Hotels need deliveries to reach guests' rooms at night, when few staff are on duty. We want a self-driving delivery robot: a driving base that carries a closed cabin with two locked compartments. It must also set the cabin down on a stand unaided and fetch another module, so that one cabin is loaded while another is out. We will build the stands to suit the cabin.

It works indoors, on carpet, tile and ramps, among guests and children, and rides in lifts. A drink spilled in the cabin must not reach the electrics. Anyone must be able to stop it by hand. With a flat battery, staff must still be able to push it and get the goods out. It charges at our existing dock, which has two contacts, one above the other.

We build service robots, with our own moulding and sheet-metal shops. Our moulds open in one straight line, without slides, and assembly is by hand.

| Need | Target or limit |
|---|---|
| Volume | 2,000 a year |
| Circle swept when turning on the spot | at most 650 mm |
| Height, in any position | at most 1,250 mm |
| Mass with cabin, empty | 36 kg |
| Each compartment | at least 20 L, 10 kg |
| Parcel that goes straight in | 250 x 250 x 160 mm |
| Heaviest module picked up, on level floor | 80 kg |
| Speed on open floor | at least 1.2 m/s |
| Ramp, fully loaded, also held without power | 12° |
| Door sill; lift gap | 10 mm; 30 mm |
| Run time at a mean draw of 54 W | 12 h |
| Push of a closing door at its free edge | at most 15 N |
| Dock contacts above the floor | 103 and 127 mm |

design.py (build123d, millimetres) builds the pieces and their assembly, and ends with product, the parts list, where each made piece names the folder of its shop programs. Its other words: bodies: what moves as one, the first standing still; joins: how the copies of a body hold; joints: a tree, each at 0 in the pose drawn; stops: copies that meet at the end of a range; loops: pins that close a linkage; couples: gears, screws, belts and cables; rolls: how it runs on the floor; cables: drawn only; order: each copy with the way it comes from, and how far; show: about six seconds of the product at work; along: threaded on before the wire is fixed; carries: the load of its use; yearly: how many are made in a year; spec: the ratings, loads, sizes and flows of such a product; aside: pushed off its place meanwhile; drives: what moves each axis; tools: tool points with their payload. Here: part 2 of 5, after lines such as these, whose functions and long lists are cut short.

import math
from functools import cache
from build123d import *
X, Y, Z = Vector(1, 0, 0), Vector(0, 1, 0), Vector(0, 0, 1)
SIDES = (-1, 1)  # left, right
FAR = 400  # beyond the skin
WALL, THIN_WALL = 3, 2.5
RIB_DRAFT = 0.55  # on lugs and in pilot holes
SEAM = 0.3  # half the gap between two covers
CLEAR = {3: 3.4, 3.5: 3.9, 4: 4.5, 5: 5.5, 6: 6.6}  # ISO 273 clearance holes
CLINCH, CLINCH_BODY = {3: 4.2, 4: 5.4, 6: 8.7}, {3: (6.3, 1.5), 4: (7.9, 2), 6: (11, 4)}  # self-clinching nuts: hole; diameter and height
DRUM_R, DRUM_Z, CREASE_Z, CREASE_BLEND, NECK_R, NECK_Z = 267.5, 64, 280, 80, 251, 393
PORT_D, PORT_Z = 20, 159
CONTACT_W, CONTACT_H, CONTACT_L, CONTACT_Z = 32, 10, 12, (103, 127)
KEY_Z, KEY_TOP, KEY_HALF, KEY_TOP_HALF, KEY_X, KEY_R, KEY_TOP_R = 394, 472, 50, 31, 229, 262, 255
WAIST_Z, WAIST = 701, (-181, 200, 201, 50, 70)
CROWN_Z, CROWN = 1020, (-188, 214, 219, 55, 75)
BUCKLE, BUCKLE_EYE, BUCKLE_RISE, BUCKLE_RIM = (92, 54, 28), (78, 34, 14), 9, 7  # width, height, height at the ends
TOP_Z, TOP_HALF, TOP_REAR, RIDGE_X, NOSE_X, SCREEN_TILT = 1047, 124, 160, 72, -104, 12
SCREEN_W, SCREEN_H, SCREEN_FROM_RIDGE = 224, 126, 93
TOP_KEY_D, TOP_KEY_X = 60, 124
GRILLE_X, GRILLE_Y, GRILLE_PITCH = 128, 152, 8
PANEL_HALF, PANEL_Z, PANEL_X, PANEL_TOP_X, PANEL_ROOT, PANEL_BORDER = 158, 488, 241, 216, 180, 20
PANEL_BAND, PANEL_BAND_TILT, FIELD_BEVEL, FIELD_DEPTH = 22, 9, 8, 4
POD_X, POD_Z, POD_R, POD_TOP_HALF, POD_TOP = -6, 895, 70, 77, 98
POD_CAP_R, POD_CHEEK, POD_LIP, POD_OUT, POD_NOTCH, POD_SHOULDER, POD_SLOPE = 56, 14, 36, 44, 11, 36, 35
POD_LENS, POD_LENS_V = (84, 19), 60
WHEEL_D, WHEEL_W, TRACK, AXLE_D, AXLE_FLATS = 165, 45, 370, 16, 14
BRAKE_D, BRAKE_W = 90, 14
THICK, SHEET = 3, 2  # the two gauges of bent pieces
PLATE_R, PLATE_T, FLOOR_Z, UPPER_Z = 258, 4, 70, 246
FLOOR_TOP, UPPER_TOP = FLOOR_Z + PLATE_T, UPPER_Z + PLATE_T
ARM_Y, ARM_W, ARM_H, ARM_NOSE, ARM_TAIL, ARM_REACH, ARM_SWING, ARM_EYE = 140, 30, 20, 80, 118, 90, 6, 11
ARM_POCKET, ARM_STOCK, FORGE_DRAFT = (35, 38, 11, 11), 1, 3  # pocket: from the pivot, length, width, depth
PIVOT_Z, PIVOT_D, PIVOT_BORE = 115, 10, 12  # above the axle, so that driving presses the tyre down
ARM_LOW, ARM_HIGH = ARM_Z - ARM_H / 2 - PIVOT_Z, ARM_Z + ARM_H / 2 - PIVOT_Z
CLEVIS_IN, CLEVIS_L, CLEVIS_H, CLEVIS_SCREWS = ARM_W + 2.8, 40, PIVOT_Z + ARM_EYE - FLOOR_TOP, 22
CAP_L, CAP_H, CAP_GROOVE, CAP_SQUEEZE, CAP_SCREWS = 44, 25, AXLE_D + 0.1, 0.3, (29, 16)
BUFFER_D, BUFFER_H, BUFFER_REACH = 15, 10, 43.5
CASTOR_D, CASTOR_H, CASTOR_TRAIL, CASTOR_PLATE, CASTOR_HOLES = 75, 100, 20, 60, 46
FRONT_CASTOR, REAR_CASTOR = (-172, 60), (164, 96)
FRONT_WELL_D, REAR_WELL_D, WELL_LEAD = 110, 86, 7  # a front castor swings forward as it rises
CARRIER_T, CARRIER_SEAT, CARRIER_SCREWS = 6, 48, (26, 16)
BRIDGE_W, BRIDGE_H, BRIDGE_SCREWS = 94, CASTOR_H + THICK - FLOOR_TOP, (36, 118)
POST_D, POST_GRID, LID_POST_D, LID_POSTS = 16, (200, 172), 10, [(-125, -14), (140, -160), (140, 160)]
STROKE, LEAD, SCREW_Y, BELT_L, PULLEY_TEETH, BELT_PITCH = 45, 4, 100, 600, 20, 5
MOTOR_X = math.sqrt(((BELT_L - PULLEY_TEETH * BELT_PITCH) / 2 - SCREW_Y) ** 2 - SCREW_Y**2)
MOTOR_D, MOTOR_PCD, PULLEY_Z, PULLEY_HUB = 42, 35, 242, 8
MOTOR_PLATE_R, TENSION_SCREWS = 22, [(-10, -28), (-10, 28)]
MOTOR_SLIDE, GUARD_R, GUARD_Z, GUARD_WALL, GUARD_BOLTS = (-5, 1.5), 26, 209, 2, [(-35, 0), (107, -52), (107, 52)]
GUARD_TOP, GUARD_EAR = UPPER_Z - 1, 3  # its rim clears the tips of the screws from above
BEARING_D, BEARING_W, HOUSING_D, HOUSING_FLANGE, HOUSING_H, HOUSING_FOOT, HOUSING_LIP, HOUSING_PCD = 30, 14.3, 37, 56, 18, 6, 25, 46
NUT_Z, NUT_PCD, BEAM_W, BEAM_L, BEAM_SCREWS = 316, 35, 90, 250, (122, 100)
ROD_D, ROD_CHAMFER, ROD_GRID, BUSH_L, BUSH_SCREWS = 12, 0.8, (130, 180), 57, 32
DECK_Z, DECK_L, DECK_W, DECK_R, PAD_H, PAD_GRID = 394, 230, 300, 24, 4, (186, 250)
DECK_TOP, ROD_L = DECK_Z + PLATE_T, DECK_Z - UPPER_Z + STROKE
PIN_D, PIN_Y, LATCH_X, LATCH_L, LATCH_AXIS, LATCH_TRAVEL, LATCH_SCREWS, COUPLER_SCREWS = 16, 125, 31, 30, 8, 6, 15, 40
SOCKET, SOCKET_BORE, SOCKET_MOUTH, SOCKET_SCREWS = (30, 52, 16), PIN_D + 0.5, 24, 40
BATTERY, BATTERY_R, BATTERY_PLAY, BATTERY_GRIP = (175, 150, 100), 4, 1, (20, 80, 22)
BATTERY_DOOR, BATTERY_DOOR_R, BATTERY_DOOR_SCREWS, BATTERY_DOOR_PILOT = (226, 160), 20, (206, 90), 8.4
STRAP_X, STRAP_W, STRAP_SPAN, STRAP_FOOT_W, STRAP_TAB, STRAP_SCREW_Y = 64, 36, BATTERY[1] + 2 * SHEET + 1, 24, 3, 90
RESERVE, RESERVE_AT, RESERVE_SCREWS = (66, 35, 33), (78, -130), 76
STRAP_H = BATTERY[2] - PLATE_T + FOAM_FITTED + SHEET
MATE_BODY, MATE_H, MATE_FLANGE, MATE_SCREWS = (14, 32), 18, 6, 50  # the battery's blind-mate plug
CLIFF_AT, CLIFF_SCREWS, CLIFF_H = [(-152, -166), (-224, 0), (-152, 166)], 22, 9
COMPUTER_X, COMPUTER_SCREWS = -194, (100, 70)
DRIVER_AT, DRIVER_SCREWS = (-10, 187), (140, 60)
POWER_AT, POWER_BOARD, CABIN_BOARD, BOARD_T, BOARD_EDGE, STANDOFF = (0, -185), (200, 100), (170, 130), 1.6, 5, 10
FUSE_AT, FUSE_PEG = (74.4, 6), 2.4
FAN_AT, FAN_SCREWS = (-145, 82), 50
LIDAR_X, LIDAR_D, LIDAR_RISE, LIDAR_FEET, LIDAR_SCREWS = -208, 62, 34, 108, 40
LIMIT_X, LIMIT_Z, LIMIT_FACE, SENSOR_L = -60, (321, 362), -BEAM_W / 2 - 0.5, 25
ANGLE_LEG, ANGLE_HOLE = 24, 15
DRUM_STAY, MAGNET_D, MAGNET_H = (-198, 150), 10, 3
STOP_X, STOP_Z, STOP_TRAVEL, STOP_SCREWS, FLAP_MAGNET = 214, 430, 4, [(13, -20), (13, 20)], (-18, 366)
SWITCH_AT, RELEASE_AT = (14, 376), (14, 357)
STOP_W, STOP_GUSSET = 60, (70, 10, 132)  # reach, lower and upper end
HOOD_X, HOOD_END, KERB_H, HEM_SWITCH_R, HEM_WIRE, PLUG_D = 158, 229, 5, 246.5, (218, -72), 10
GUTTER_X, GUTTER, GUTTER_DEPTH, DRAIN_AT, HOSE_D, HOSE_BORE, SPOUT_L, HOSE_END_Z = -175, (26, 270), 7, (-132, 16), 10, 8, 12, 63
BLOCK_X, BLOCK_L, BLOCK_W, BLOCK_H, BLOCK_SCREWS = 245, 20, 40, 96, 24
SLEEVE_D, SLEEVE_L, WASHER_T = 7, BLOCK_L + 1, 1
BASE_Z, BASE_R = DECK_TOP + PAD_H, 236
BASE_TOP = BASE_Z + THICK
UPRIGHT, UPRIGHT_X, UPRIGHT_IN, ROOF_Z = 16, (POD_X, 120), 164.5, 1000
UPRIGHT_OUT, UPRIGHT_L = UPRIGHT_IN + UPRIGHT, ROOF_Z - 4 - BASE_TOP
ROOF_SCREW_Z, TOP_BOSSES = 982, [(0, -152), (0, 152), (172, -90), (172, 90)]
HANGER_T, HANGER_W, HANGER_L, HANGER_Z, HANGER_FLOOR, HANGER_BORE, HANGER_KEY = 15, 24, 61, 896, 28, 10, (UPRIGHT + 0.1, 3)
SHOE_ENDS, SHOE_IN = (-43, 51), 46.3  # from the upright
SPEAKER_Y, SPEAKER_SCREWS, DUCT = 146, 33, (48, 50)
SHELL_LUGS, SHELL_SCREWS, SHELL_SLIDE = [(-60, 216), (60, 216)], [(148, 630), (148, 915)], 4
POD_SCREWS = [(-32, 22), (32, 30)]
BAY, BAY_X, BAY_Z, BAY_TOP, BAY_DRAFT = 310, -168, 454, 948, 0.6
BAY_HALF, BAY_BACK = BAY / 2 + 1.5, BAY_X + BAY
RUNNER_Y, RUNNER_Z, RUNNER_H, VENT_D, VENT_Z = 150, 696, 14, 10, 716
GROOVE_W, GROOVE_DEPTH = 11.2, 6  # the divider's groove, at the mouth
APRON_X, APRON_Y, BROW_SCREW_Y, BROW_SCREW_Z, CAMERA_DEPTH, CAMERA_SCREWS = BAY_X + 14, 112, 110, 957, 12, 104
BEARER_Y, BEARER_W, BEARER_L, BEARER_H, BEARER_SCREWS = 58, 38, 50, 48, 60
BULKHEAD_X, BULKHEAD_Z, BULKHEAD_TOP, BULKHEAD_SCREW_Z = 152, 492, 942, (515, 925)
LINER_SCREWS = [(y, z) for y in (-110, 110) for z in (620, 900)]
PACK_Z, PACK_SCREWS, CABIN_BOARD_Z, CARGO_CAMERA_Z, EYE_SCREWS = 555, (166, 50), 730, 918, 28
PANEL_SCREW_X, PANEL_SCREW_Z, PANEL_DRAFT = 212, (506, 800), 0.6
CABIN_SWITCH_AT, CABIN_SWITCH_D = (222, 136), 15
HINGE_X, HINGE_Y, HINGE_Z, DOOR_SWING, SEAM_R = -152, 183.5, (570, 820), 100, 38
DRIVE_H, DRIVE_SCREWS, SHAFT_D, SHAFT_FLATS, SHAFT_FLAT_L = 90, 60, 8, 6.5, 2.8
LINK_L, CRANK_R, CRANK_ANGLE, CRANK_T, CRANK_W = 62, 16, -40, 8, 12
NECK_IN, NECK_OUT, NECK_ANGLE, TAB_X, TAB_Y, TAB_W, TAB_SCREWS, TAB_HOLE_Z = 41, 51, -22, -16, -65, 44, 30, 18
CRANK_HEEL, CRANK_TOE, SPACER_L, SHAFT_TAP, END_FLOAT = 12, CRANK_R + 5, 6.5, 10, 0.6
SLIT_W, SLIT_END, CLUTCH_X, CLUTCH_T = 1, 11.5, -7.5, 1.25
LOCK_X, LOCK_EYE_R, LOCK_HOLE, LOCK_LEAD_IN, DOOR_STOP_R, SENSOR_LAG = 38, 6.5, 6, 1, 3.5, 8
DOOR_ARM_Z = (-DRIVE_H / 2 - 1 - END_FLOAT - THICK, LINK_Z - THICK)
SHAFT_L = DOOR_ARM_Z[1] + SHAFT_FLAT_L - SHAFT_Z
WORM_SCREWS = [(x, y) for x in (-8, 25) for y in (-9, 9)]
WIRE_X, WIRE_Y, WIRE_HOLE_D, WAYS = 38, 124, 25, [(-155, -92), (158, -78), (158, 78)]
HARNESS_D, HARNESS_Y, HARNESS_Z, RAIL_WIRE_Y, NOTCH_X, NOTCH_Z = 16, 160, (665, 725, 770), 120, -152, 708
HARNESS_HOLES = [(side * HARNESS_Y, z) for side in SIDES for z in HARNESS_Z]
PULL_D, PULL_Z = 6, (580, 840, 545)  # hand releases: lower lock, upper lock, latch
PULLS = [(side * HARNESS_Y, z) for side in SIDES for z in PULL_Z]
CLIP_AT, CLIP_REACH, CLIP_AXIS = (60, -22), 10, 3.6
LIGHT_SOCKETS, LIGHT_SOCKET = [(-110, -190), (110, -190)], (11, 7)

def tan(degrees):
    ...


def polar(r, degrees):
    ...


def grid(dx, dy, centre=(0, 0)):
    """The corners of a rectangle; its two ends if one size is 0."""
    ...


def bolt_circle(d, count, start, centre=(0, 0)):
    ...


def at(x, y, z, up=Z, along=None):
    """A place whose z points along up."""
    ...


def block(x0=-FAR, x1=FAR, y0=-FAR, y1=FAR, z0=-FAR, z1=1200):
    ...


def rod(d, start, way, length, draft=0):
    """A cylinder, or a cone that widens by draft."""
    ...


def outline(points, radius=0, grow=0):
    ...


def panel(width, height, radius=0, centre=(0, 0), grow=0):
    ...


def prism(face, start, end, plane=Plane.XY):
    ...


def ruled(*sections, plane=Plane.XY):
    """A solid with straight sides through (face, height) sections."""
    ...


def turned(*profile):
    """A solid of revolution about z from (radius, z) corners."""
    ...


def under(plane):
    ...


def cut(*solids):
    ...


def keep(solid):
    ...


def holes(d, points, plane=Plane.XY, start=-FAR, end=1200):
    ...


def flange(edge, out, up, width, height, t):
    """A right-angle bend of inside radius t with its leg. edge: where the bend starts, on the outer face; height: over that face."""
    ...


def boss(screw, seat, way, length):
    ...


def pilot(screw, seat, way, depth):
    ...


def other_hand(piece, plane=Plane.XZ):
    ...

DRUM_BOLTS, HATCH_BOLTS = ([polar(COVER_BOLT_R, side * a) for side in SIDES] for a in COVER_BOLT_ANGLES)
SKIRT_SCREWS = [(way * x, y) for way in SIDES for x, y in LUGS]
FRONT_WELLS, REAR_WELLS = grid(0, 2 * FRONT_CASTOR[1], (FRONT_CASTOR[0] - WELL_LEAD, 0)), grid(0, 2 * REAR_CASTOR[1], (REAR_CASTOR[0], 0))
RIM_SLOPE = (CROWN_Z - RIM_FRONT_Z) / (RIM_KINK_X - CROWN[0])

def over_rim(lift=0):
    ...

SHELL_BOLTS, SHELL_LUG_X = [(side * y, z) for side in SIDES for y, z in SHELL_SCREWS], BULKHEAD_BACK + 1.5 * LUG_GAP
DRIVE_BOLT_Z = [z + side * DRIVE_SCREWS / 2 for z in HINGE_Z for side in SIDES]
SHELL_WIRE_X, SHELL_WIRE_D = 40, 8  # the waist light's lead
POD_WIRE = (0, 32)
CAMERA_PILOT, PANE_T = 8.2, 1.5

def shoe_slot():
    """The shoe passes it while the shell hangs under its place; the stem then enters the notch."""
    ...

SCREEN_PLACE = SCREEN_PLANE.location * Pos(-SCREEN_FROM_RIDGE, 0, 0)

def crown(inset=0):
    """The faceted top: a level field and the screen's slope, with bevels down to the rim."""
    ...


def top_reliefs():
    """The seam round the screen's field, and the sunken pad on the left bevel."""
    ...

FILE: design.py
def make_top():
    with BuildPart() as part:
        add(crown() & over_rim())
        cut(crown(WALL), *top_reliefs())
        cut(prism(panel(SCREEN_H * math.cos(math.radians(SCREEN_TILT)) + 1.6, SCREEN_W + 0.8, 1, (SCREEN_PLACE.position.X + 0.3, 0)), 0, 1200))
        holes(TOP_KEY_D + 0.6, [(TOP_KEY_X, 0)])
        holes(3, [(GRILLE_X + (i - 2.5) * GRILLE_PITCH, s * (GRILLE_Y + (k - 2) * GRILLE_PITCH)) for s in SIDES for i in range(6) for k in range(5)])
        holes(3, [(TOP_REAR + 20, 60)])  # microphone
        for side in SIDES:  # ducts from the speakers to their grilles
            duct = lambda grow, spread: ruled(*((panel(*DUCT, 4, (GRILLE_X, side * SPEAKER_Y), grow + spread * h * tan(RIB_DRAFT)), ROOF_Z + SHEET + SEAM + h) for h in (0, 50)))
            add((duct(1.4, 1) - duct(0, -1)) & crown(WALL / 2))
        for x, y in TOP_BOSSES:
            add(boss(4.2, (x, y, ROOF_Z + SHEET), Z, 60) & crown(WALL / 2))
            cut(pilot(4.2, (x, y, ROOF_Z + SHEET), Z, 60) & crown(WALL))
    return part.part


PANEL_LEAN = (PANEL_X - PANEL_TOP_X) / (CROWN_Z - PANEL_Z)
PANEL_FACE = Plane((PANEL_X, 0, PANEL_Z), Y, (1, 0, PANEL_LEAN))
PANEL_SCREW_Y = PANEL_HALF - (PANEL_SCREW_X - PANEL_ROOT) * tan(PANEL_DRAFT)
PANEL_SCREWS = [at(PANEL_SCREW_X, s * PANEL_SCREW_Y, z, Y * s) for s in SIDES for z in PANEL_SCREW_Z]
PANEL_BAND_FACE = Plane((PANEL_TOP_X + PANEL_BAND * PANEL_LEAN, 0, CROWN_Z - PANEL_BAND), Y, (1, 0, tan(PANEL_BAND_TILT)))
CABIN_SWITCH = at(*CABIN_SWITCH_AT, PANEL_Z + (CABIN_SWITCH_AT[0] - PANEL_ROOT) * tan(PANEL_DRAFT), Vector(tan(PANEL_DRAFT), 0, -1), Y)


def panel_body(inset=0):
    height, deep = CROWN_Z - SEAM - PANEL_Z, 80
    edge = lambda grow: panel(2 * PANEL_HALF, height, 6, (0, PANEL_Z + height / 2), grow - inset)
    field = lambda grow: panel(2 * (PANEL_HALF - PANEL_BORDER), height - 2 * PANEL_BORDER - 10, FIELD_BEVEL + 1, (0, height / 2), grow + inset / 4)
    with BuildPart() as part:
        add(ruled((edge(0), PANEL_ROOT), (edge(-deep * tan(PANEL_DRAFT)), PANEL_ROOT + deep), plane=Plane.YZ))
        keep(under(PANEL_FACE.offset(-inset)))
        fillet(part.faces().filter_by(lambda face: face.normal_at().X > 0.9).edges(), 4 - inset)
        keep(under(PANEL_BAND_FACE.offset(-inset)))
        cut(ruled((field(-FIELD_BEVEL), -FIELD_DEPTH - inset), (field(FIELD_BEVEL / FIELD_DEPTH), 1 - inset), plane=PANEL_FACE))
    return part.solid()


def make_rear_panel():
    with BuildPart() as part:
        add(panel_body())
        cut(panel_body(WALL))
        holes(CLEAR[3], [(PANEL_SCREW_X, z) for z in PANEL_SCREW_Z], Plane.XZ)
        holes(CABIN_SWITCH_D, [(0, 0)], Plane(CABIN_SWITCH), -2 * WALL, WALL)
    return part.part


# A pod lies on z = 0 about the centre of its round end, with y up the shell.
POD_TILT = math.degrees(math.atan(RIM_SLOPE))
POD_ROOF = Plane(Pos(0, POD_SHOULDER, POD_OUT) * Rot(0, 0, POD_TILT) * Rot(-POD_SLOPE, 0, 0))
HANGER_V = HANGER_Z - POD_Z + 0.7


def shield(r, top_half, top):
    with BuildSketch() as sketch:
        with BuildLine():
            ThreePointArc((-r, 0), (0, -r), (r, 0))
            Polyline((r, 0), (top_half, top + top_half * RIM_SLOPE), (-top_half, top - top_half * RIM_SLOPE), (-r, 0))
        make_face()
    return sketch.face()


def pod_foot(inset=0):
    ring = lambda r, half, top: shield(r - inset, half - inset, top - inset)
    sections = [(ring(POD_R, POD_TOP_HALF, POD_TOP), -inset), (ring(POD_R - 0.2, POD_TOP_HALF - 0.2, POD_TOP - 0.2), 3 - inset)]
    sections += [(ring(POD_CAP_R + 5, POD_CAP_R + 8, POD_TOP - 8), 7 - inset), (ring(POD_CAP_R, POD_CAP_R, POD_TOP - 20), POD_CHEEK - inset)]
    with BuildPart() as part:
        add(ruled(*sections[:2]))
        loft([Plane.XY.offset(z) * face for face, z in sections[1:]])
    return part.solid()


def pod_body(inset=0):
    ring = lambda r: shield(r - inset, r - inset, POD_TOP - 21 - inset - (POD_CAP_R - r))
    with BuildPart() as part:
        add(ruled((ring(POD_CAP_R), POD_CHEEK), (ring(POD_CAP_R - 3), POD_OUT - inset)))
        keep(under(POD_ROOF.offset(-inset)))
        fillet(part.faces().sort_by(Axis.Z)[-1].edges().sort_by(Axis.Y)[-1], 14 - inset)
        fillet(part.faces().sort_by(Axis.Z)[-1].edges().sort_by(Axis.Y)[0], 3.5 - inset)
    return part.solid()


def pod_window(grow, draft=0):
    corners = [(u, v + u * RIM_SLOPE) for u, v in grid(*POD_LENS, (0, POD_LENS_V))]
    return ruled(*((outline([corners[k] for k in (0, 2, 3, 1)], 2, grow - z * tan(draft)), z) for z in (0, POD_OUT)))


@cache
def make_left_pod_base():
    with BuildPart() as part:
        add(pod_foot())
        cut(pod_foot(THIN_WALL))
        for u, v in POD_SCREWS:
            add(boss(3.5, (u, v, 0), Z, POD_CHEEK - 1))
            cut(rod(4.2, (u, v, 0), Z, POD_CHEEK, -RIB_DRAFT))
        holes(SHELL_WIRE_D, [POD_WIRE])
        cut(prism(shoe_slot(), 0, POD_OUT))
    return part.part


@cache
def make_left_pod_cap():
    with BuildPart() as part:
        add(pod_body())
        cut(pod_body(THIN_WALL))
        cut(pod_window(0))
        cut(prism(outline([(-99, 0), (POD_NOTCH + 1, 0), (POD_NOTCH, POD_LIP), (-99, POD_LIP)], 5), -99, 99, Plane.YZ))
        for u, v in POD_SCREWS:
            add(boss(3.5, (u, v, POD_CHEEK), Z, POD_OUT - POD_CHEEK - 2))
            cut(pilot(3.5, (u, v, POD_CHEEK), Z, POD_OUT - POD_CHEEK - WALL))
    return part.part


@cache
def make_left_pod_lens():
    with BuildPart() as part:
        add((pod_window(0.1, 0.7) & under(POD_ROOF)) - under(POD_ROOF.offset(-THIN_WALL)))
        add((pod_window(2) & under(POD_ROOF.offset(-THIN_WALL))) - under(POD_ROOF.offset(-THIN_WALL - 1.2)))
    return part.part


def make_right_pod_base():
    return other_hand(make_left_pod_base(), Plane.YZ)


def make_right_pod_cap():
    return other_hand(make_left_pod_cap(), Plane.YZ)


def make_right_pod_lens():
    return other_hand(make_left_pod_lens(), Plane.YZ)


def make_wear_pad():
    """The dark cheek of the notch, along which the parking stand's rail slides."""
    with BuildPart() as part:
        with BuildSketch():
            Circle(POD_CAP_R - 2)
            split(bisect_by=Plane.XZ.offset(HANGER_T / 2 + 1.5 - HANGER_V))
        extrude(amount=PANE_T)
    return part.part


# ---------------------------------------------------------------- bays


def bay_loft(width, height, radius, centre, grow, start, end, sign=-1):
    """A drafted body along the bay; it narrows to the back, or widens with sign 1."""
    return ruled(*((panel(width, height, radius, centre, grow + sign * (x - BAY_X) * tan(BAY_DRAFT)), x) for x in (start, end)), plane=Plane.YZ)


def tub(grow=0):
    """The room in the liner, or its outside. The shelf's runners are beads in the side walls, and the divider's groove is one in the floor."""
    with BuildPart() as part:
        add(bay_loft(2 * BAY_HALF, BAY_TOP - BAY_Z, 12, (0, (BAY_TOP + BAY_Z) / 2), grow, BAY_X, BAY_BACK + grow))
        add(bay_loft(GROOVE_W, 4 * GROOVE_DEPTH, 3.5, (0, BAY_Z + GROOVE_DEPTH), grow, BAY_X, BAY_BACK + grow))
        for side in SIDES:
            cut(bay_loft(40, RUNNER_H, 3.5, (side * (RUNNER_Y + 13), RUNNER_Z), -grow, BAY_X + grow, BAY_BACK + 9, 1))
    return part.solid()


def runner_pilots():
    return [pilot(2.9, (BAY_X, side * RUNNER_Y, RUNNER_Z), X, 12) for side in SIDES]


def liner_moulding():
    with BuildPart() as part:
        add(tub(THIN_WALL))
        with BuildSketch(Plane.YZ.offset(BAY_X)):  # apron, and ears for the brow
            add(panel(BAY - 24, BAY_Z - BASE_TOP - 1, 0, (0, (BAY_Z + BASE_TOP) / 2)))
            add([panel(24, 18, 3, (side * BROW_SCREW_Y, BROW_SCREW_Z - 3)) for side in SIDES])
        extrude(amount=THIN_WALL)
        cut(tub())
        for side in SIDES:
            add(rod(6.4, (BAY_X + 1, side * RUNNER_Y, RUNNER_Z), X, 10, -0.6))
            seat = (APRON_X, side * APRON_Y, BASE_TOP + ANGLE_HOLE)
            add(boss(4.2, seat, -X, APRON_X - BAY_X - 1))
            cut(pilot(4.2, seat, -X, APRON_X - BAY_X - 2))
            rib = (1.8, 200, 0, (side * 3.2, HINGE_Z[0]))  # guides the divider
            add(ruled((panel(*rib, -0.2), BAY_BACK - 8), (panel(*rib), BAY_BACK), plane=Plane.YZ))
            arms = [(HINGE_X + NECK_OUT + 2, level + side * (arm + THICK / 2)) for level in HINGE_Z for arm in DOOR_ARM_Z]
            for x, z in [*arms, (NOTCH_X, NOTCH_Z)]:
                slit = outline([(BAY_X - 9, z - 4.5), (x, z - 3.5), (x, z + 3.5), (BAY_X - 9, z + 4.5)], 2)
                cut(prism(slit, -side * 100, -side * 200, Plane.XZ))
        cut(*runner_pilots())
        holes(3.3, grid(2 * BROW_SCREW_Y, 0, (0, BROW_SCREW_Z)), Plane.YZ)
        holes(13, [(0, CARGO_CAMERA_Z)], Plane.YZ)
        for y, z in LINER_SCREWS:
            add(boss(3.5, (BULKHEAD_X, y, z), -X, BULKHEAD_X - BAY_BACK - 1))
            cut(pilot(3.5, (BULKHEAD_X, y, z), -X, 8.2))
    return part.part


def make_liner():
    with BuildPart() as part:
        add(liner_moulding())
        holes(VENT_D, [(0, VENT_Z)], Plane.YZ)
    return part.part


SHELF_L, SHELF_RIB, SHELF_RIBS, DIVIDER_T = BAY - 14, 9, 9, 4
SHELF_PLACE = Pos(BAY_X, 0, RUNNER_Z + RUNNER_H / 2) * Rot(0, -BAY_DRAFT, 0) * Pos(BAY - 1 - SHELF_L / 2, 0, 0)
DIVIDER_Z = BAY_Z - GROOVE_DEPTH
DIVIDER_L, DIVIDER_H = BAY - 24, WAIST_Z - BUCKLE[1] / 2 - BUCKLE_RIM - DIVIDER_Z - 3  # it passes under the buckle
GUIDE_H = RUNNER_Z + RUNNER_H / 2 - DIVIDER_Z - DIVIDER_H + 7
DIVIDER_PLACE = Pos(BAY_X, 0, DIVIDER_Z) * Rot(0, -BAY_DRAFT, 0) * at(BAY - 1 - DIVIDER_L / 2, DIVIDER_T / 2, DIVIDER_H / 2, -Y)


def make_shelf():
    """Cross ribs span from runner to runner; two deeper ones guide the divider. A third shuts their front end: the divider comes out only with the shelf lifted."""
    pitch = (SHELF_L - 30) / (SHELF_RIBS - 1)
    ribs = [((1.8, 2 * RUNNER_Y - 28, 0, (pitch * (k - SHELF_RIBS // 2), 0)), SHELF_RIB) for k in range(SHELF_RIBS)]
    catch = SHELF_L / 2 - DIVIDER_L - 4.5
    ribs += [((DIVIDER_L - 6, 2.3, 0, (catch + DIVIDER_L / 2 - 3, side * 3.7)), GUIDE_H) for side in SIDES] + [((2.3, 14, 0, (catch, 0)), GUIDE_H)]
    with BuildPart() as part:
        extrude(panel(SHELF_L, BAY - 5, 6), WALL)
        for rib, depth in ribs:
            add(ruled((panel(*rib, -max(0.2, depth * tan(RIB_DRAFT))), -depth), (panel(*rib), 0)))
    return part.part


def make_divider():
    with BuildPart() as part:
        extrude(panel(DIVIDER_L, DIVIDER_H, 2), DIVIDER_T)
        holes(24, [(30 - DIVIDER_L / 2, 0)])  # finger hole
    return part.part


# ---------------------------------------------------------------- chassis frame and suspension

CASTORS = grid(0, 2 * FRONT_CASTOR[1], (FRONT_CASTOR[0], 0)) + REAR_WELLS
CASTOR_BOLTS = [p for centre in CASTORS for p in grid(CASTOR_HOLES, CASTOR_HOLES, centre)]
CLEVIS_BOLTS = [p for side in SIDES for p in grid(CLEVIS_SCREWS, 0, (-ARM_REACH, side * ARM_Y))]
BRIDGE_BOLTS, RESERVE_BOLTS = [p for centre in REAR_WELLS for p in grid(*BRIDGE_SCREWS, centre)], grid(RESERVE_SCREWS, 0, RESERVE_AT)
SEAT_X, SEAT_Z = CARRIER_SEAT - ARM_NOSE, CASTOR_H - PIVOT_Z  # the carrier's seat on the arm, from the pivot
CARRIER_BOLTS = grid(*CARRIER_SCREWS, (SEAT_X - CARRIER_SEAT / 2, 0))
BUFFERS = grid(2 * BUFFER_REACH, 2 * ARM_Y, (-ARM_REACH, 0))
POSTS, RODS, LIFT_SCREWS, PINS = grid(*POST_GRID), grid(*ROD_GRID), grid(0, 2 * SCREW_Y), grid(0, 2 * PIN_Y)
STRAP_BOLTS, COMPUTER_BOLTS = grid(2 * STRAP_X, 2 * STRAP_SCREW_Y), grid(*COMPUTER_SCREWS, (COMPUTER_X, 0))
BLOCK_BOLTS, CLIFF_BOLTS = grid(0, BLOCK_SCREWS, (BLOCK_X, 0)), [p for centre in CLIFF_AT for p in grid(CLIFF_SCREWS, 0, centre)]
END_STOPS = [at(way * (BATTERY[0] / 2 + 0.5), 0, FLOOR_TOP, Z, X * way) for way in SIDES]
END_STOP_BOLTS, BATTERY_DOOR_BOLTS = grid(BATTERY[0] + 1 + 2 * ANGLE_HOLE, 0), grid(*BATTERY_DOOR_SCREWS)
HOUSING_BOLTS = [p for centre in LIFT_SCREWS for p in bolt_circle(HOUSING_PCD, 3, 0, centre)]
TENSION_BOLTS, CLIP_BOLT = [(MOTOR_X + x, y) for x, y in TENSION_SCREWS], (CLIP_AT[0] - CLIP_REACH, CLIP_AT[1])
BUSH_BOLTS = [p for centre in RODS for p in grid(0, BUSH_SCREWS, centre)]
NUT_BOLTS = [p for centre in LIFT_SCREWS for p in bolt_circle(NUT_PCD, 4, 45, centre)]
DRIVER_BOLTS, FAN_BOLTS = grid(*DRIVER_SCREWS, DRIVER_AT), grid(FAN_SCREWS, FAN_SCREWS, FAN_AT)[::3]
LIDAR_BOLTS, LIMIT_BOLTS = grid(0, LIDAR_FEET, (LIDAR_X, 0)), grid(0, 16, (LIMIT_X - 13, 0))
STOP_BOLTS = [(STOP_X + x, y) for x, y in STOP_SCREWS]
STAY_BOLTS = grid(0, 2 * DRUM_STAY[1], (DRUM_STAY[0] + ANGLE_HOLE, 0))


def board_holes(size, centre=(0, 0)):
    return [(centre[0] + k * (size[0] / 2 - BOARD_EDGE), centre[1] + s * (size[1] / 2 - BOARD_EDGE)) for k in (-1, 0, 1) for s in SIDES]


def wheel_well():
    """Round the wheel, the axle cap, the hub's lead and its brake."""
    long, near, far, inner = WHEEL_D / 2 + 10, (TRACK - WHEEL_W) / 2 - 5, (TRACK + WHEEL_W) / 2 + 5, ARM_Y - 30
    cap, brake = CAP_L / 2 + 7.5, BRAKE_D / 2 + 9
    half = [(14, inner - 24), (14, inner), (cap, inner), (cap, near), (long, near), (long, far), (brake, far), (brake, far + BRAKE_W)]
    return half + [(-x, y) for x, y in half[::-1]]

def make_floor_plate():
    with BuildPart() as part:
        Cylinder(PLATE_R, PLATE_T, align=(Align.CENTER, Align.CENTER, Align.MIN))
        cut(*(prism(outline([(x, side * y) for x, y in wheel_well()], 5), 0, PLATE_T) for side in SIDES))
        holes(FRONT_WELL_D, FRONT_WELLS)  # the wells also let the cooling air in
        holes(REAR_WELL_D, REAR_WELLS)
        cut(prism(panel(*BATTERY[:2], BATTERY_R, grow=BATTERY_PLAY), 0, PLATE_T))  # the battery goes in from below
        cut(*(prism(panel(STRAP_W, STRAP_SPAN, 0.3, centre, 0.3), 0, PLATE_T) for centre in grid(2 * STRAP_X, 0)))
        holes(CLINCH[6], CLEVIS_BOLTS + BATTERY_DOOR_BOLTS)
        holes(CLEAR[6], POSTS)
        holes(CLEAR[4], BLOCK_BOLTS + STRAP_BOLTS + END_STOP_BOLTS + BRIDGE_BOLTS)
        holes(4, BUFFERS + RESERVE_BOLTS + SKIRT_SCREWS)
        holes(3, CLIFF_BOLTS)
        cut(*(prism(panel(*LIGHT_SOCKET, 0, centre, 0.1), 0, PLATE_T) for centre in LIGHT_SOCKETS))
        holes(10, CLIFF_AT)  # the sensors' view
        holes(HOSE_D + 0.5, [DRAIN_AT])
    return part.part


def make_upper_plate():
    with BuildPart() as part:
        Cylinder(PLATE_R, PLATE_T, align=(Align.CENTER, Align.CENTER, Align.MIN))
        cut(*(prism(panel(*size, 12, centre), 0, PLATE_T) for size, centre in (((110, 70), DRIVER_AT), ((170, 66), POWER_AT))))
        holes(57, [FAN_AT, *WAYS, (-140, -168), (-130, 172)])
        holes(WIRE_HOLE_D, grid(2 * WIRE_X, 2 * WIRE_Y))
        holes(HOUSING_LIP, LIFT_SCREWS)
        with BuildSketch():  # the motor slides in to take the belt, and out to tighten it
            for d, points in ((MOTOR_D + 1, [(MOTOR_X, 0)]), (CLEAR[4], TENSION_BOLTS)):
                with Locations(*((x + sum(MOTOR_SLIDE) / 2, y) for x, y in points)):
                    SlotCenterToCenter(MOTOR_SLIDE[1] - MOTOR_SLIDE[0], d)
        extrude(amount=PLATE_T, mode=Mode.SUBTRACT)
        holes(ROD_D + 1.5, RODS)
        holes(CLEAR[6], POSTS)
        holes(CLEAR[4], LID_POSTS + STAY_BOLTS)
        holes(CLINCH[6], STOP_BOLTS)
        holes(4, HOUSING_BOLTS + BUSH_BOLTS + DRIVER_BOLTS + FAN_BOLTS + LIDAR_BOLTS + LIMIT_BOLTS + DRUM_BOLTS + HATCH_BOLTS + GUARD_BOLTS + COMPUTER_BOLTS + [CLIP_BOLT])
        holes(HOSE_D + 0.5, [DRAIN_AT])
        holes(3, board_holes(POWER_BOARD, POWER_AT))
    return part.part


def tapped_ends(d, depth, length):
    cut(rod(d, (0, 0, 0), Z, depth), rod(d, (0, 0, length), -Z, depth))


def pillar(d, length, thread, lead_in=0):
    with BuildPart() as part:
        Cylinder(d / 2, length, align=(Align.CENTER, Align.CENTER, Align.MIN))
        if lead_in:
            chamfer(part.edges().filter_by(GeomType.CIRCLE), lead_in)
        tapped_ends(thread, 2.5 * thread, length)
    return part.part


def make_post():
    return pillar(POST_D, UPPER_Z - FLOOR_TOP, 6)


def make_lid_post():
    return pillar(LID_POST_D, NECK_Z - WALL - UPPER_TOP, 4)


def make_guide_rod():
    return pillar(ROD_D - 0.02, ROD_L, 6, ROD_CHAMFER)


def arm_forging():
    """About its pivot. The pad for the axle, the seat on the nose and the eye's bosses are stock."""
    x, length, width, depth = ARM_POCKET
    pad = [(ARM_REACH - CAP_L / 2 - 7, ARM_LOW), (ARM_REACH - CAP_L / 2 - 2, ARM_LOW - 2 * ARM_STOCK), (ARM_TAIL, ARM_LOW - 2 * ARM_STOCK)]
    eye = [(3 * ARM_EYE, ARM_HIGH), (ARM_EYE - 3, ARM_EYE + 1), (3 - ARM_EYE, ARM_EYE + 1)]
    nose = [(SEAT_X + 4, SEAT_Z + 2 * ARM_STOCK), (-ARM_NOSE, SEAT_Z + 2 * ARM_STOCK), (-ARM_NOSE, ARM_LOW)]
    flank = outline([*pad, (ARM_TAIL, ARM_HIGH), *eye, *nose], 6)
    with BuildPart() as part:
        extrude(Plane.XZ * flank, ARM_W / 2, taper=FORGE_DRAFT)
        fillet(part.faces().sort_by(Axis.Y)[0].edges(), 1.5)
        with BuildSketch(Plane.XZ.offset(ARM_W / 2)):
            with Locations((x, ARM_LOW + ARM_H / 2)):
                SlotOverall(length, width)
        extrude(amount=-depth, taper=FORGE_DRAFT + 2, mode=Mode.SUBTRACT)
        fillet(part.edges(Select.LAST).group_by(Axis.Y)[-1], 2.5)
        add(rod(17, (0, -ARM_W / 2, 0), -Y, ARM_STOCK, -30))
        mirror(about=Plane.XZ)
    return part.part


def make_arm():
    """A rocker: the hub motor's axle lies under its tail, and a front castor's carrier on its nose, against a shoulder."""
    with BuildPart() as part:
        add(arm_forging())
        keep(block(y0=-ARM_W / 2, y1=ARM_W / 2))
        cut(block(x0=ARM_REACH / 2, z1=ARM_LOW))
        cut(block(x1=SEAT_X, z0=SEAT_Z))
        holes(6, grid(*CAP_SCREWS, (ARM_REACH, 0)) + CARRIER_BOLTS)
        holes(PIVOT_BORE, [(0, 0)], Plane.XZ)
    return part.part


def make_axle_cap():
    """Its groove is shallower than the axle's flats, so that the screws squeeze them."""
    with BuildPart() as part:
        Box(CAP_L, ARM_W, CAP_H, align=(Align.CENTER, Align.CENTER, Align.MAX))
        Box(CAP_GROOVE, ARM_W, 2 * (AXLE_FLATS - CAP_SQUEEZE), mode=Mode.SUBTRACT)
        holes(CLEAR[6], grid(*CAP_SCREWS))
    return part.part


def make_clevis():
    """A channel on the floor plate, whose cheeks carry the rocker's pin."""
    half, end = CLEVIS_IN / 2 - THICK, CLEVIS_L / 2
    with BuildPart() as part:
        add([block(-end, end, -half, half, 0, THICK), *(flange((0, side * half, 0), Y * side, Z, CLEVIS_L, CLEVIS_H, THICK) for side in SIDES)])
        holes(CLEAR[6], grid(CLEVIS_SCREWS, 0))
        holes(PIVOT_D, [(0, PIVOT_Z - FLOOR_TOP)], Plane.XZ)
    return part.part


def make_castor_carrier():
    """It reaches in from the rocker's nose, and is drawn about the pivot. Turned over, it serves the other side."""
    x, y, half = FRONT_CASTOR[0] + ARM_REACH, FRONT_CASTOR[1] - ARM_Y, CASTOR_PLATE / 2 + 3
    root = [(SEAT_X, -ARM_W / 2), (SEAT_X, ARM_W / 2), (-ARM_NOSE, ARM_W / 2)]
    with BuildPart() as part:
        extrude(outline([*root, (x - half, y + half), (x - half, y - half), (x + half, y - half), (x + half, y + half)], 6), CARRIER_T / 2, both=True)
        holes(CLEAR[6], CARRIER_BOLTS)
        holes(CLINCH[6], grid(CASTOR_HOLES, CASTOR_HOLES, (x, y)))
        holes(32, [(x, y)])
    return part.part


def make_castor_bridge():
    """It spans a rear castor's well."""
    with BuildPart() as part:
        add(hat(BRIDGE_W, BRIDGE_H, CASTOR_PLATE + 6, 19, THICK))
        holes(CLINCH[6], grid(CASTOR_HOLES, CASTOR_HOLES))
        holes(CLINCH[4], grid(*BRIDGE_SCREWS))
        holes(32, [(0, 0)])
    return part.part


PIVOT_GRIP = CLEVIS_IN + 2 * THICK + 0.6
PIVOT_PIN = [(0, PIVOT_GRIP + 4), (4.2, PIVOT_GRIP + 4), (PIVOT_D / 2 - 0.02, PIVOT_GRIP + 3.2), (PIVOT_D / 2 - 0.02, 0), (7, 0), (7, -3), (0, -3)]
CLIP_D, CLIP_GROOVE = 8, 1.05  # DIN 6799


def make_pivot_pin():
    with BuildPart() as part:
        add(turned(*PIVOT_PIN))
        cut(ring(CLIP_D, 12, PIVOT_GRIP, PIVOT_GRIP + CLIP_GROOVE))
    return part.part


def ring(bore, d, z0, z1):
    return turned((bore / 2, z0), (d / 2, z0), (d / 2, z1), (bore / 2, z1))


def hat(width, height, length, foot, t, foot_length=None):
    """A hat section along x with its feet on z = 0; width and height are outside sizes."""
    with BuildPart() as part:
        add(block(-length / 2, length / 2, 2 * t - width / 2, width / 2 - 2 * t, height - t, height))
        for side in SIDES:
            add(flange((0, side * (width / 2 - 2 * t), height), Y * side, -Z, length, height - 2 * t, t))
            add(flange((0, side * (width / 2 - t), 2 * t), -Z, Y * side, foot_length or length, foot + t, t))
    return part.part


def angle(foot, leg, width, t):
    """An angle with its heel at the origin, its foot along x and its leg along z."""
    return [block(2 * t, foot, -width / 2, width / 2, 0, t), flange((2 * t, 0, 0), -X, Z, width, leg, t)]


def make_battery_strap():
    """It stays on the floor plate and guides the battery; the rear one carries the plug."""
    with BuildPart() as part:
        add(hat(STRAP_SPAN, STRAP_H, STRAP_W, 20, SHEET, STRAP_FOOT_W))
        tab_w = (STRAP_W - STRAP_FOOT_W) / 2 - SHEET  # the tabs beside each foot stand in the floor plate's notches
        add([prism(panel(tab_w, SHEET, 0, centre), -STRAP_TAB, 2 * SHEET) for centre in grid(STRAP_W - tab_w, STRAP_SPAN - SHEET)])
        cut(*(prism(panel(SHEET, FAR, 0, centre), 0, 2.5 * SHEET) for centre in grid(STRAP_FOOT_W + SHEET, 0)))  # bend reliefs
        holes(CLINCH[4], grid(0, 2 * STRAP_SCREW_Y))
        cut(prism(panel(*MATE_BODY, 1, grow=0.2), 0, STRAP_H))
        holes(CLEAR[3], grid(0, MATE_SCREWS))
    return part.part


def make_battery_door():
    """Under the floor plate; it carries the battery and presses it into its pads. The heads of the end stops' screws locate it."""
    with BuildPart() as part:
        extrude(panel(*BATTERY_DOOR, BATTERY_DOOR_R), THICK)
        holes(CLEAR[6], BATTERY_DOOR_BOLTS)
        holes(BATTERY_DOOR_PILOT, END_STOP_BOLTS)
    return part.part


def make_lidar_bracket():
    with BuildPart() as part:
        add(hat(LIDAR_FEET - 24, LIDAR_RISE, 56, 19, SHEET))
        holes(CLEAR[4], grid(0, LIDAR_FEET))
        holes(CLEAR[3], grid(LIDAR_SCREWS, LIDAR_SCREWS))
    return part.part


def make_cover_angle():
    with BuildPart() as part:
        add(angle(ANGLE_LEG, ANGLE_LEG, 20, SHEET))
        holes(CLINCH[4], [(ANGLE_HOLE, 0)])
        holes(CLEAR[4], [(0, ANGLE_HOLE)], Plane.YZ)
    return part.part


def make_limit_bracket():
    with BuildPart() as part:
        add(angle(ANGLE_LEG, LIMIT_Z[1] + 10 - UPPER_TOP, 30, SHEET))
        holes(CLEAR[4], [(LIMIT_X + SHEET - x, y) for x, y in LIMIT_BOLTS])
        holes(5, [(0, z - UPPER_TOP) for z in LIMIT_Z], Plane.YZ)
    return part.part


def make_stop_bracket():
    """Two gussets stand on their toes against a blow on the key."""
    top, half, (reach, low, high) = STOP_Z + 20 - UPPER_TOP, STOP_W / 2, STOP_GUSSET
    with BuildPart() as part:
        add([block(-22, -THICK, -half, half, 0, THICK), flange((-THICK, 0, 0), X, Z, STOP_W, top, THICK)])
        for side in SIDES:
            add(flange((0, side * half, (low + high) / 2), Y * side, X, high - low, reach, THICK))
            add(block(reach - 20, reach, *sorted((side * (half + THICK), side * (half + 2 * THICK))), 0, low))
        cut(prism(outline([(reach, low + 4), (reach, high), (16, high)]), -FAR, FAR, Plane.XZ))
        cut(*(prism(outline([(side * half, top - 30), (side * half, top), (side * 20, top)]), 0, THICK, Plane.YZ) for side in SIDES))
        holes(CLEAR[6], [(-x, y) for x, y in STOP_SCREWS])
        holes(22.3, [(0, STOP_Z - UPPER_TOP)], Plane.YZ)  # IEC 60947-5-1 panel hole
        cut(*(prism(panel(19.2, 12.9, 0, (-y, z - UPPER_TOP)), 0, THICK, Plane.YZ) for y, z in (SWITCH_AT, RELEASE_AT)))
        cut(prism(panel(36, 66, 8, (0, 60)), 0, THICK, Plane.YZ), prism(outline([(16, low + 12), (reach - 18, low + 12), (16, high - 32)], 4), -FAR, FAR, Plane.XZ))
    return part.part


def make_contact_block():
    with BuildPart() as part:
        Box(BLOCK_L, BLOCK_W, BLOCK_H, align=(Align.CENTER, Align.CENTER, Align.MIN))
        holes(SLEEVE_D, [(0, z - FLOOR_TOP) for z in CONTACT_Z], Plane.YZ)
        holes(8, [(0, PORT_Z - FLOOR_TOP)], Plane.YZ)  # M8x1, for the charging socket
        holes(4, grid(0, BLOCK_SCREWS), end=14)
    return part.part


def make_charging_contact():
    with BuildPart() as part:
        Box(CONTACT_W, CONTACT_H, CONTACT_L, align=(Align.CENTER, Align.CENTER, Align.MIN))
        holes(4, [(0, 0)], end=CONTACT_L - 1.8)
    return part.part


# ---------------------------------------------------------------- lift

HOUSING_BORE = [(BEARING_D / 2 + 0.5, 0), (BEARING_D / 2, 0.5), (BEARING_D / 2, BEARING_W), (HOUSING_LIP / 2, BEARING_W), (HOUSING_LIP / 2, HOUSING_H)]
HOUSING_SKIN = [(HOUSING_D / 2 - 0.5, HOUSING_H), (HOUSING_D / 2, HOUSING_H - 0.5), (HOUSING_D / 2, HOUSING_FOOT), (HOUSING_FLANGE / 2, HOUSING_FOOT), (HOUSING_FLANGE / 2, 0)]
LOCATING_PIN = [(0, 28), (2, 28), (PIN_D / 2, 20), (PIN_D / 2, PAD_H), (14, PAD_H), (14, 0), (0, 0)]
PIN_NECK_D, PIN_NECK = 10, (PAD_H + THICK + LATCH_AXIS - 3, PAD_H + THICK + LATCH_AXIS + 3)


def make_bearing_housing():
    """It clamps the bearing's outer ring down on the upper plate."""
    with BuildPart() as part:
        add(turned(*HOUSING_BORE, *HOUSING_SKIN))
        holes(CLEAR[4], bolt_circle(HOUSING_PCD, 3, 0))
    return part.part


def belt_plan(r):
    with BuildSketch() as sketch:
        add(outline([*LIFT_SCREWS, (MOTOR_X, 0)]))
        offset(amount=r)
    return sketch.face()


def guard_body(inset=0):
    return ruled((belt_plan(GUARD_R - 0.5 - inset), GUARD_Z + inset), (belt_plan(GUARD_R - inset), GUARD_TOP))


def make_belt_guard():
    with BuildPart() as part:
        add([guard_body(), *(rod(20, (x, y, UPPER_Z), -Z, GUARD_EAR) for x, y in GUARD_BOLTS)])
        cut(guard_body(GUARD_WALL), prism(belt_plan(GUARD_R - GUARD_WALL), GUARD_TOP, UPPER_Z))
        holes(CLEAR[4], GUARD_BOLTS)
    return part.part


def make_motor_plate():
    """It slides under the upper plate with the motor, and is locked from above."""
    with BuildPart() as part:
        with BuildSketch():
            add(outline([(0, 0), (-12, 11), (-12, -11)]))
            offset(amount=MOTOR_PLATE_R)
        extrude(amount=THICK)
        holes(25.2, [(0, 0)])
        holes(CLEAR[4], bolt_circle(MOTOR_PCD, 4, 0))
        holes(4, TENSION_SCREWS)
    return part.part


def make_lift_beam():
    """It hangs under the deck by its feet."""
    with BuildPart() as part:
        add(hat(BEAM_W, DECK_Z - NUT_Z, BEAM_L, 24, THICK, BEAM_SCREWS[1] + 30))
        for d, points in ((25, LIFT_SCREWS), (CLEAR[4], NUT_BOLTS), (CLINCH[4], grid(*BEAM_SCREWS)), (40, [(0, 0)])):
            holes(d, [(y, x) for x, y in points])
        holes(44, grid(2 * SCREW_Y - 16, 0, (0, (DECK_Z - NUT_Z) / 2)) + grid(76, 0, (0, (DECK_Z - NUT_Z) / 2)), Plane.XZ)
    return part.part


def coupler_seat(*pitches):
    cut(prism(panel(24.4, 24.4, 1), -1, 9))
    holes(3, grid(*pitches))


def make_deck():
    """No opening in it takes a finger."""
    with BuildPart() as part:
        extrude(panel(DECK_L, DECK_W, DECK_R), PLATE_T)
        holes(CLEAR[6], RODS)
        holes(CLEAR[5], PINS)
        holes(CLEAR[4], grid(*BEAM_SCREWS))
        holes(7, BUSH_BOLTS + NUT_BOLTS)  # for the driver
        coupler_seat(0, COUPLER_SCREWS)
    return part.part


def make_locating_pin():
    with BuildPart() as part:
        add(turned(*LOCATING_PIN))
        cut(ring(PIN_NECK_D, 2 * PIN_D, *PIN_NECK))
        holes(5, [(0, 0)], end=10)
    return part.part


# ---------------------------------------------------------------- cabin frame and door drives

UPRIGHTS = [(x, side * (UPRIGHT_IN + UPRIGHT / 2)) for x in UPRIGHT_X for side in SIDES]
UPRIGHT_HOLES = [(4, z - BASE_TOP) for z in (*BULKHEAD_SCREW_Z, ROOF_SCREW_Z)] + [(CLEAR[4], z - BASE_TOP) for z in DRIVE_BOLT_Z] + [(5, HANGER_Z - BASE_TOP)]
UPRIGHT_SECTION = [(s * x, s * y) for s in SIDES for x, y in ((8, -8), (8, -5), (4.5, -5), (4.5, 5), (8, 5), (8, 8))]
LATCH_BOLTS = [p for _, y in PINS for p in grid(LATCH_SCREWS, 0, (LATCH_X, y))]
SOCKET_BOLTS = [p for centre in PINS for p in grid(0, SOCKET_SCREWS, centre)]
APRON_BOLTS = grid(0, 2 * APRON_Y, (APRON_X + ANGLE_HOLE, 0))
HEM_BOLTS, BEARERS = [(x, side * y) for side in SIDES for x, y in SHELL_LUGS], grid(0, 2 * BEARER_Y)
BEARER_BOLTS = [p for centre in BEARERS for p in grid(0, BEARER_SCREWS, centre)]
SPEAKERS = grid(0, 2 * SPEAKER_Y, (GRILLE_X, 0))
SPEAKER_BOLTS = [p for centre in SPEAKERS for p in grid(SPEAKER_SCREWS, SPEAKER_SCREWS, centre)[::3]]
STAY_Y = PANEL_SCREW_Y - WALL - 0.06
PANEL_STAY_BOLTS = [(side * (STAY_Y - ANGLE_HOLE), z) for side in SIDES for z in PANEL_SCREW_Z]
PACK_BOLTS, CARGO_CAMERA_BOLTS = grid(*PACK_SCREWS, (0, PACK_Z)), grid(EYE_SCREWS, 0, (0, CARGO_CAMERA_Z))


def make_cabin_base():
    """A spill drains through the slot under the liner's mouth, into the gutter of the chassis."""
    windows = [panel(200, 2 * KEY_HALF + 6, 8, (HOOD_X + 96, 0)), panel(115, 190, 15, (-92.5, 0)), panel(95, 180, 15, (80, 0)), panel(*GUTTER, 9, (GUTTER_X, 0), -4)]
    with BuildPart() as part:
        Cylinder(BASE_R, THICK, align=(Align.CENTER, Align.CENTER, Align.MIN))
        cut(*(prism(face, 0, THICK) for face in windows))
        holes(56, grid(0, 344, (-80, 0)) + grid(0, 344, (58, 0)))
        holes(SOCKET_MOUTH, PINS)
        holes(CLEAR[5], UPRIGHTS)
        holes(CLEAR[3], LATCH_BOLTS)
        holes(CLEAR[4], APRON_BOLTS + BEARER_BOLTS + SOCKET_BOLTS)
        holes(CLINCH[4], HEM_BOLTS)
        coupler_seat(COUPLER_SCREWS, 0)
    return part.part


def make_pin_socket():
    """Its mouth catches a pin that is 10 off. Its bore bridges the pin's neck, and its cross hole carries the latch bolt."""
    with BuildPart() as part:
        Box(*SOCKET, align=(Align.CENTER, Align.CENTER, Align.MIN))
        holes(SOCKET_BORE, [(0, 0)])
        cut(rod(SOCKET_MOUTH, (0, 0, 0), Z, 6, -45))
        holes(4, grid(0, SOCKET_SCREWS))
        holes(CLEAR[5], [(0, LATCH_AXIS)], Plane.YZ, start=0)
    return part.part


def make_bay_bearer():
    """One props the liner's floor on each side of the groove."""
    with BuildPart() as part:
        add(hat(BEARER_W, BEARER_H, BEARER_L, 19, SHEET))
        holes(CLINCH[4], grid(0, BEARER_SCREWS))
    return part.part


def make_upright():
    with BuildPart() as part:
        extrude(outline(UPRIGHT_SECTION), UPRIGHT_L)
        holes(5, [(0, 0)], end=13)
        for d, z in UPRIGHT_HOLES:
            holes(d, [(0, z)], Plane.XZ)
    return part.part


def make_roof_frame():
    front, rear, half = UPRIGHT_X[0] - 14, UPRIGHT_X[1] + 26, UPRIGHT_OUT - SHEET
    with BuildPart() as part:
        extrude(outline([(front, -half), (rear, -half), (rear + 40, -110), (rear + 40, 110), (rear, half), (front, half)]), SHEET)
        add([flange(((front + rear) / 2, side * half, SHEET), Y * side, -Z, rear - front, 30, SHEET) for side in SIDES])
        cut(prism(panel(140, 190, 15, (78, 0)), 0, SHEET))
        holes(37, SPEAKERS)
        holes(CLINCH[3], SPEAKER_BOLTS)
        holes(CLEAR[4], TOP_BOSSES)
        holes(CLEAR[4], [(x, ROOF_SCREW_Z - ROOF_Z) for x in UPRIGHT_X], Plane.XZ)
    return part.part


def make_bulkhead():
    """Behind the liner, on x = 0; it carries the cabin's battery and board."""
    half, height, middle = UPRIGHT_OUT - SHEET, BULKHEAD_TOP - BULKHEAD_Z, (BULKHEAD_TOP + BULKHEAD_Z) / 2
    with BuildPart() as part:
        add(block(0, SHEET, -half, half, BULKHEAD_Z, BULKHEAD_TOP))
        add([flange((SHEET, side * half, middle), Y * side, -X, height, BULKHEAD_X + 12 - UPRIGHT_X[1], SHEET) for side in SIDES])
        cut(*(prism(panel(w, h, 12, (0, z)), 0, SHEET, Plane.YZ) for w, h, z in ((240, 76, 846), (140, 96, CABIN_BOARD_Z), (180, 56, 628), (130, 66, PACK_Z - 6))))
        holes(CLEAR[4], [(UPRIGHT_X[1] - BULKHEAD_X, z) for z in BULKHEAD_SCREW_Z], Plane.XZ)
        holes(CLEAR[3.5], LINER_SCREWS, Plane.YZ)
        holes(HARNESS_D, HARNESS_HOLES, Plane.YZ)
        holes(PULL_D, PULLS, Plane.YZ)
        holes(14, [(0, CARGO_CAMERA_Z)], Plane.YZ)
        holes(CLINCH[4], PANEL_STAY_BOLTS + PACK_BOLTS + SHELL_BOLTS, Plane.YZ)
        holes(CLINCH[3], board_holes(CABIN_BOARD, (0, CABIN_BOARD_Z)) + CARGO_CAMERA_BOLTS, Plane.YZ)
    return part.part


def make_panel_stay():
    reach = PANEL_SCREW_X - BULKHEAD_X - SHEET
    with BuildPart() as part:
        add(angle(ANGLE_LEG, reach + 5, 16, SHEET))
        holes(CLEAR[4], [(ANGLE_HOLE, 0)])
        holes(CLINCH[3], [(0, reach)], Plane.YZ)
    return part.part


def hanger_blank():
    (front, rear), half, root = SHOE_ENDS, HANGER_W / 2, -HANGER_KEY[1]
    stem = [(half + 10, SHOE_IN), (half, SHOE_IN - 10), (half, root)]
    with BuildPart() as part:
        extrude(outline([(front, SHOE_IN), (front, HANGER_L), (rear, HANGER_L), (rear, SHOE_IN), *stem, *((-x, y) for x, y in stem[::-1])], 1.5), HANGER_T / 2, both=True)
    return part.part


def make_hanger():
    """The flat shoe in a pod's notch. It lies on the stand's rail on both sides of the cabin's centre of mass, and its root is keyed on the upright."""
    with BuildPart() as part:
        add(hanger_blank())
        cut(block(-HANGER_KEY[0] / 2, HANGER_KEY[0] / 2, y1=0))
        cut(rod(CLEAR[5], (0, 0, 0), Y, HANGER_L), rod(HANGER_BORE, (0, HANGER_FLOOR, 0), Y, HANGER_L))
    return part.part


DRIVE_WEB = UPRIGHT_IN - THICK - HINGE_Y
SHUT_SENSOR, SHUT_FACE = polar(23, NECK_ANGLE + SENSOR_LAG), -DRIVE_H / 2 - 0.5  # under the arm's edge, which leaves it within 4 degrees
LOCK_AT, LOCK_Z = (LOCK_X, DRIVE_WEB + THICK + LATCH_AXIS), 2 * THICK + (LATCH_L - DRIVE_H) / 2
DOOR_STOP_AT = tuple(Vector(LOCK_AT) + Z.cross(Vector(LOCK_AT)).normalized() * (LOCK_EYE_R + DOOR_STOP_R))[:2]  # the arm's eye meets this screw's head in line with the bolt


def make_door_bracket():
    """A channel about the hinge axis. Its web runs on to the upright, and the ends of both flanges butt on it and set it level."""
    tail, nose = UPRIGHT_X[0] - HINGE_X, 8.5
    end = tail - UPRIGHT / 2
    with BuildPart() as part:
        add(block(-nose, tail + 9, DRIVE_WEB, DRIVE_WEB + THICK, 2 * THICK - DRIVE_H / 2, DRIVE_H / 2 - 2 * THICK))
        add([flange(((end - nose) / 2, DRIVE_WEB, side * (DRIVE_H / 2 - 2 * THICK)), Z * side, Y, end + nose, 15 - DRIVE_WEB, THICK) for side in SIDES])
        keep(prism(outline([(-nose, -40), (FAR, -40), (FAR, 15), (14, 15), (-nose, 5)], 8), -FAR, FAR))
        holes(SHAFT_D + 2, [(0, 0)])
        holes(11, [(LINK_L, 0)], start=0)
        holes(CLEAR[3], [(LINK_L + x, y) for x, y in WORM_SCREWS], start=0)
        holes(5, [SHUT_SENSOR], end=0)
        holes(CLEAR[5], [LOCK_AT], end=0)
        holes(CLINCH[4], [DOOR_STOP_AT], end=0)
        holes(CLEAR[3], grid(0, LATCH_SCREWS, (LOCK_X, LOCK_Z)), Plane.XZ)
        holes(CLINCH[4], grid(0, DRIVE_SCREWS, (tail, 0)), Plane.XZ)
    return part.part


def double_flat(play):
    with BuildSketch() as sketch:
        Circle((SHAFT_D + play) / 2)
        Rectangle(2 * SHAFT_D, SHAFT_FLATS + play, mode=Mode.INTERSECT)
    return sketch.face()


def make_hinge_shaft():
    with BuildPart() as part:
        Cylinder(SHAFT_D / 2 - 0.02, SHAFT_L, align=(Align.CENTER, Align.CENTER, Align.MIN))
        with Locations(*((0, side * (SHAFT_FLATS / 2 + 1), z) for side in SIDES for z in (0, SHAFT_L))):
            Box(SHAFT_D, 2, 2 * SHAFT_FLAT_L, mode=Mode.SUBTRACT)
        tapped_ends(4, SHAFT_TAP, SHAFT_L)
    return part.part


def make_door_arm():
    """A swan neck: it reaches round the shell's edge when the door stands open."""
    heel, width = TAB_X + 2 * THICK, NECK_OUT - NECK_IN
    with BuildPart() as part:
        with BuildSketch():
            Circle(NECK_OUT)
            Circle(NECK_IN, mode=Mode.SUBTRACT)
            add(outline([(0, 0), (0, -99), (99, -99), polar(99, NECK_ANGLE)]), mode=Mode.INTERSECT)
            with Locations(polar((NECK_IN + NECK_OUT) / 4, NECK_ANGLE)):
                SlotCenterToCenter((NECK_IN + NECK_OUT) / 2, width, rotation=NECK_ANGLE)
            with Locations(polar(CRANK_R / 2, CRANK_ANGLE)):
                SlotCenterToCenter(CRANK_R, width + 1, rotation=CRANK_ANGLE)
            Circle(8)
            with Locations(LOCK_AT):
                Circle(LOCK_EYE_R)
            add(outline([(heel, TAB_Y - TAB_W / 2), (0, TAB_Y - TAB_W / 2), polar(NECK_OUT - 2, -72), (0, -NECK_IN), (heel, TAB_Y + TAB_W / 2)]))
            add(double_flat(0.2), mode=Mode.SUBTRACT)
        extrude(amount=THICK)
        add(flange((heel, TAB_Y, 0), -X, Z, TAB_W, TAB_HOLE_Z + 6, THICK))
        holes(3, [polar(CRANK_R, CRANK_ANGLE)])
        holes(LOCK_HOLE, [LOCK_AT])
        with BuildSketch(Plane.YZ.offset(TAB_X)):  # the leaf is set sideways in these slots
            with Locations(grid(TAB_SCREWS, 0, (TAB_Y, TAB_HOLE_Z))):
                SlotCenterToCenter(3, CLEAR[3.5])
        extrude(amount=THICK, mode=Mode.SUBTRACT)
    return part.part

def make_crank():
    """A slip clutch: disc springs close its slit on the motor's round shaft with 630 N, and it yields at 1.5 N m."""
    with BuildPart() as part:
        add(block(-CRANK_HEEL, CRANK_TOE, -CRANK_W / 2, CRANK_W / 2, 0, CRANK_T))
        holes(6, [(0, 0)])
        holes(3, [(CRANK_R, 0)])
        cut(rod(CLEAR[4], (CLUTCH_X, 0, CRANK_T / 2), Y, CRANK_W), rod(4, (CLUTCH_X, 0, CRANK_T / 2), -Y, CRANK_W))
        cut(block(x1=SLIT_END, y0=-SLIT_W / 2, y1=SLIT_W / 2))
    return part.part


def make_link():
    with BuildPart() as part:
        with BuildSketch():
            with Locations((LINK_L / 2, 0)):
                SlotCenterToCenter(LINK_L, 9)
        extrude(amount=SHEET)
        holes(4, [(0, 0), (LINK_L, 0)])
    return part.part


def bare_board(size, pegs=()):
    with BuildPart() as part:
        extrude(panel(*size), BOARD_T)
        cut(*bores(3.2, board_holes(size)), *bores(FUSE_PEG, pegs))
    return part.part


def make_power_board():
    return bare_board(POWER_BOARD, [FUSE_AT])


def make_cabin_board():
    return bare_board(CABIN_BOARD)


# ---------------------------------------------------------------- bought pieces


def unit(*solids, less=()):
    with BuildPart() as part:
        add(list(solids))
        if less:
            cut(*less)
    return part.part


def brick(length, width, z0, z1, radius=0, centre=(0, 0)):
    return prism(panel(length, width, radius, centre), z0, z1)


def bores(d, points, z0=-99, z1=99):
    return [rod(d, (x, y, z0), Z, z1 - z0) for x, y in points]


def hexagon(flats, z0, z1):
    return prism(outline(bolt_circle(flats / math.cos(math.pi / 6), 6, 0)), z0, z1)


@cache
def make_screw(size):
    standard, sizes = size.split()[0], size.split()[-1]
    d, length = map(float, sizes.lstrip("M").split("x"))
    shank = [(0, -length), (0.4 * d, -length), (d / 2, 0.12 * d - length), (d / 2, 0)]
    if standard == "TAPPING":
        body = turned((0, -length), (0.1 * d, -length), (d / 2, 0.8 * d - length), (d / 2, 0), (0.95 * d, 0), (0.95 * d, 0.48 * d), (0.62 * d, 0.83 * d), (0, 0.83 * d))
        return unit(body, less=[brick(d, 0.2 * d, 0.4 * d, d), brick(0.2 * d, d, 0.4 * d, d)])
    if standard == "ISO4026":
        return unit(turned(*shank, (0, 0)), less=[hexagon(d / 2, -0.55 * d, 0)])
    if standard == "ISO4762":
        r = 0.75 * d + 0.5
        return unit(turned(*shank, (r, 0), (r, 0.9 * d), (r - 0.5, d), (0, d)), less=[hexagon(d - 1, d / 2, d)])
    r, high = min(0.95 * d, 5.25), 0.55 * d
    brim = [(1.18 * d, 0), (1.18 * d, 0.2 * d)] if standard == "flanged" else [(r, 0), (r, 0.08 * d)]
    return unit(turned(*shank, *brim, (0.9 * r, 0.22 * d), (0.45 * d, high), (0, high)), less=[hexagon(0.62 * d, 0.2 * d, high)])
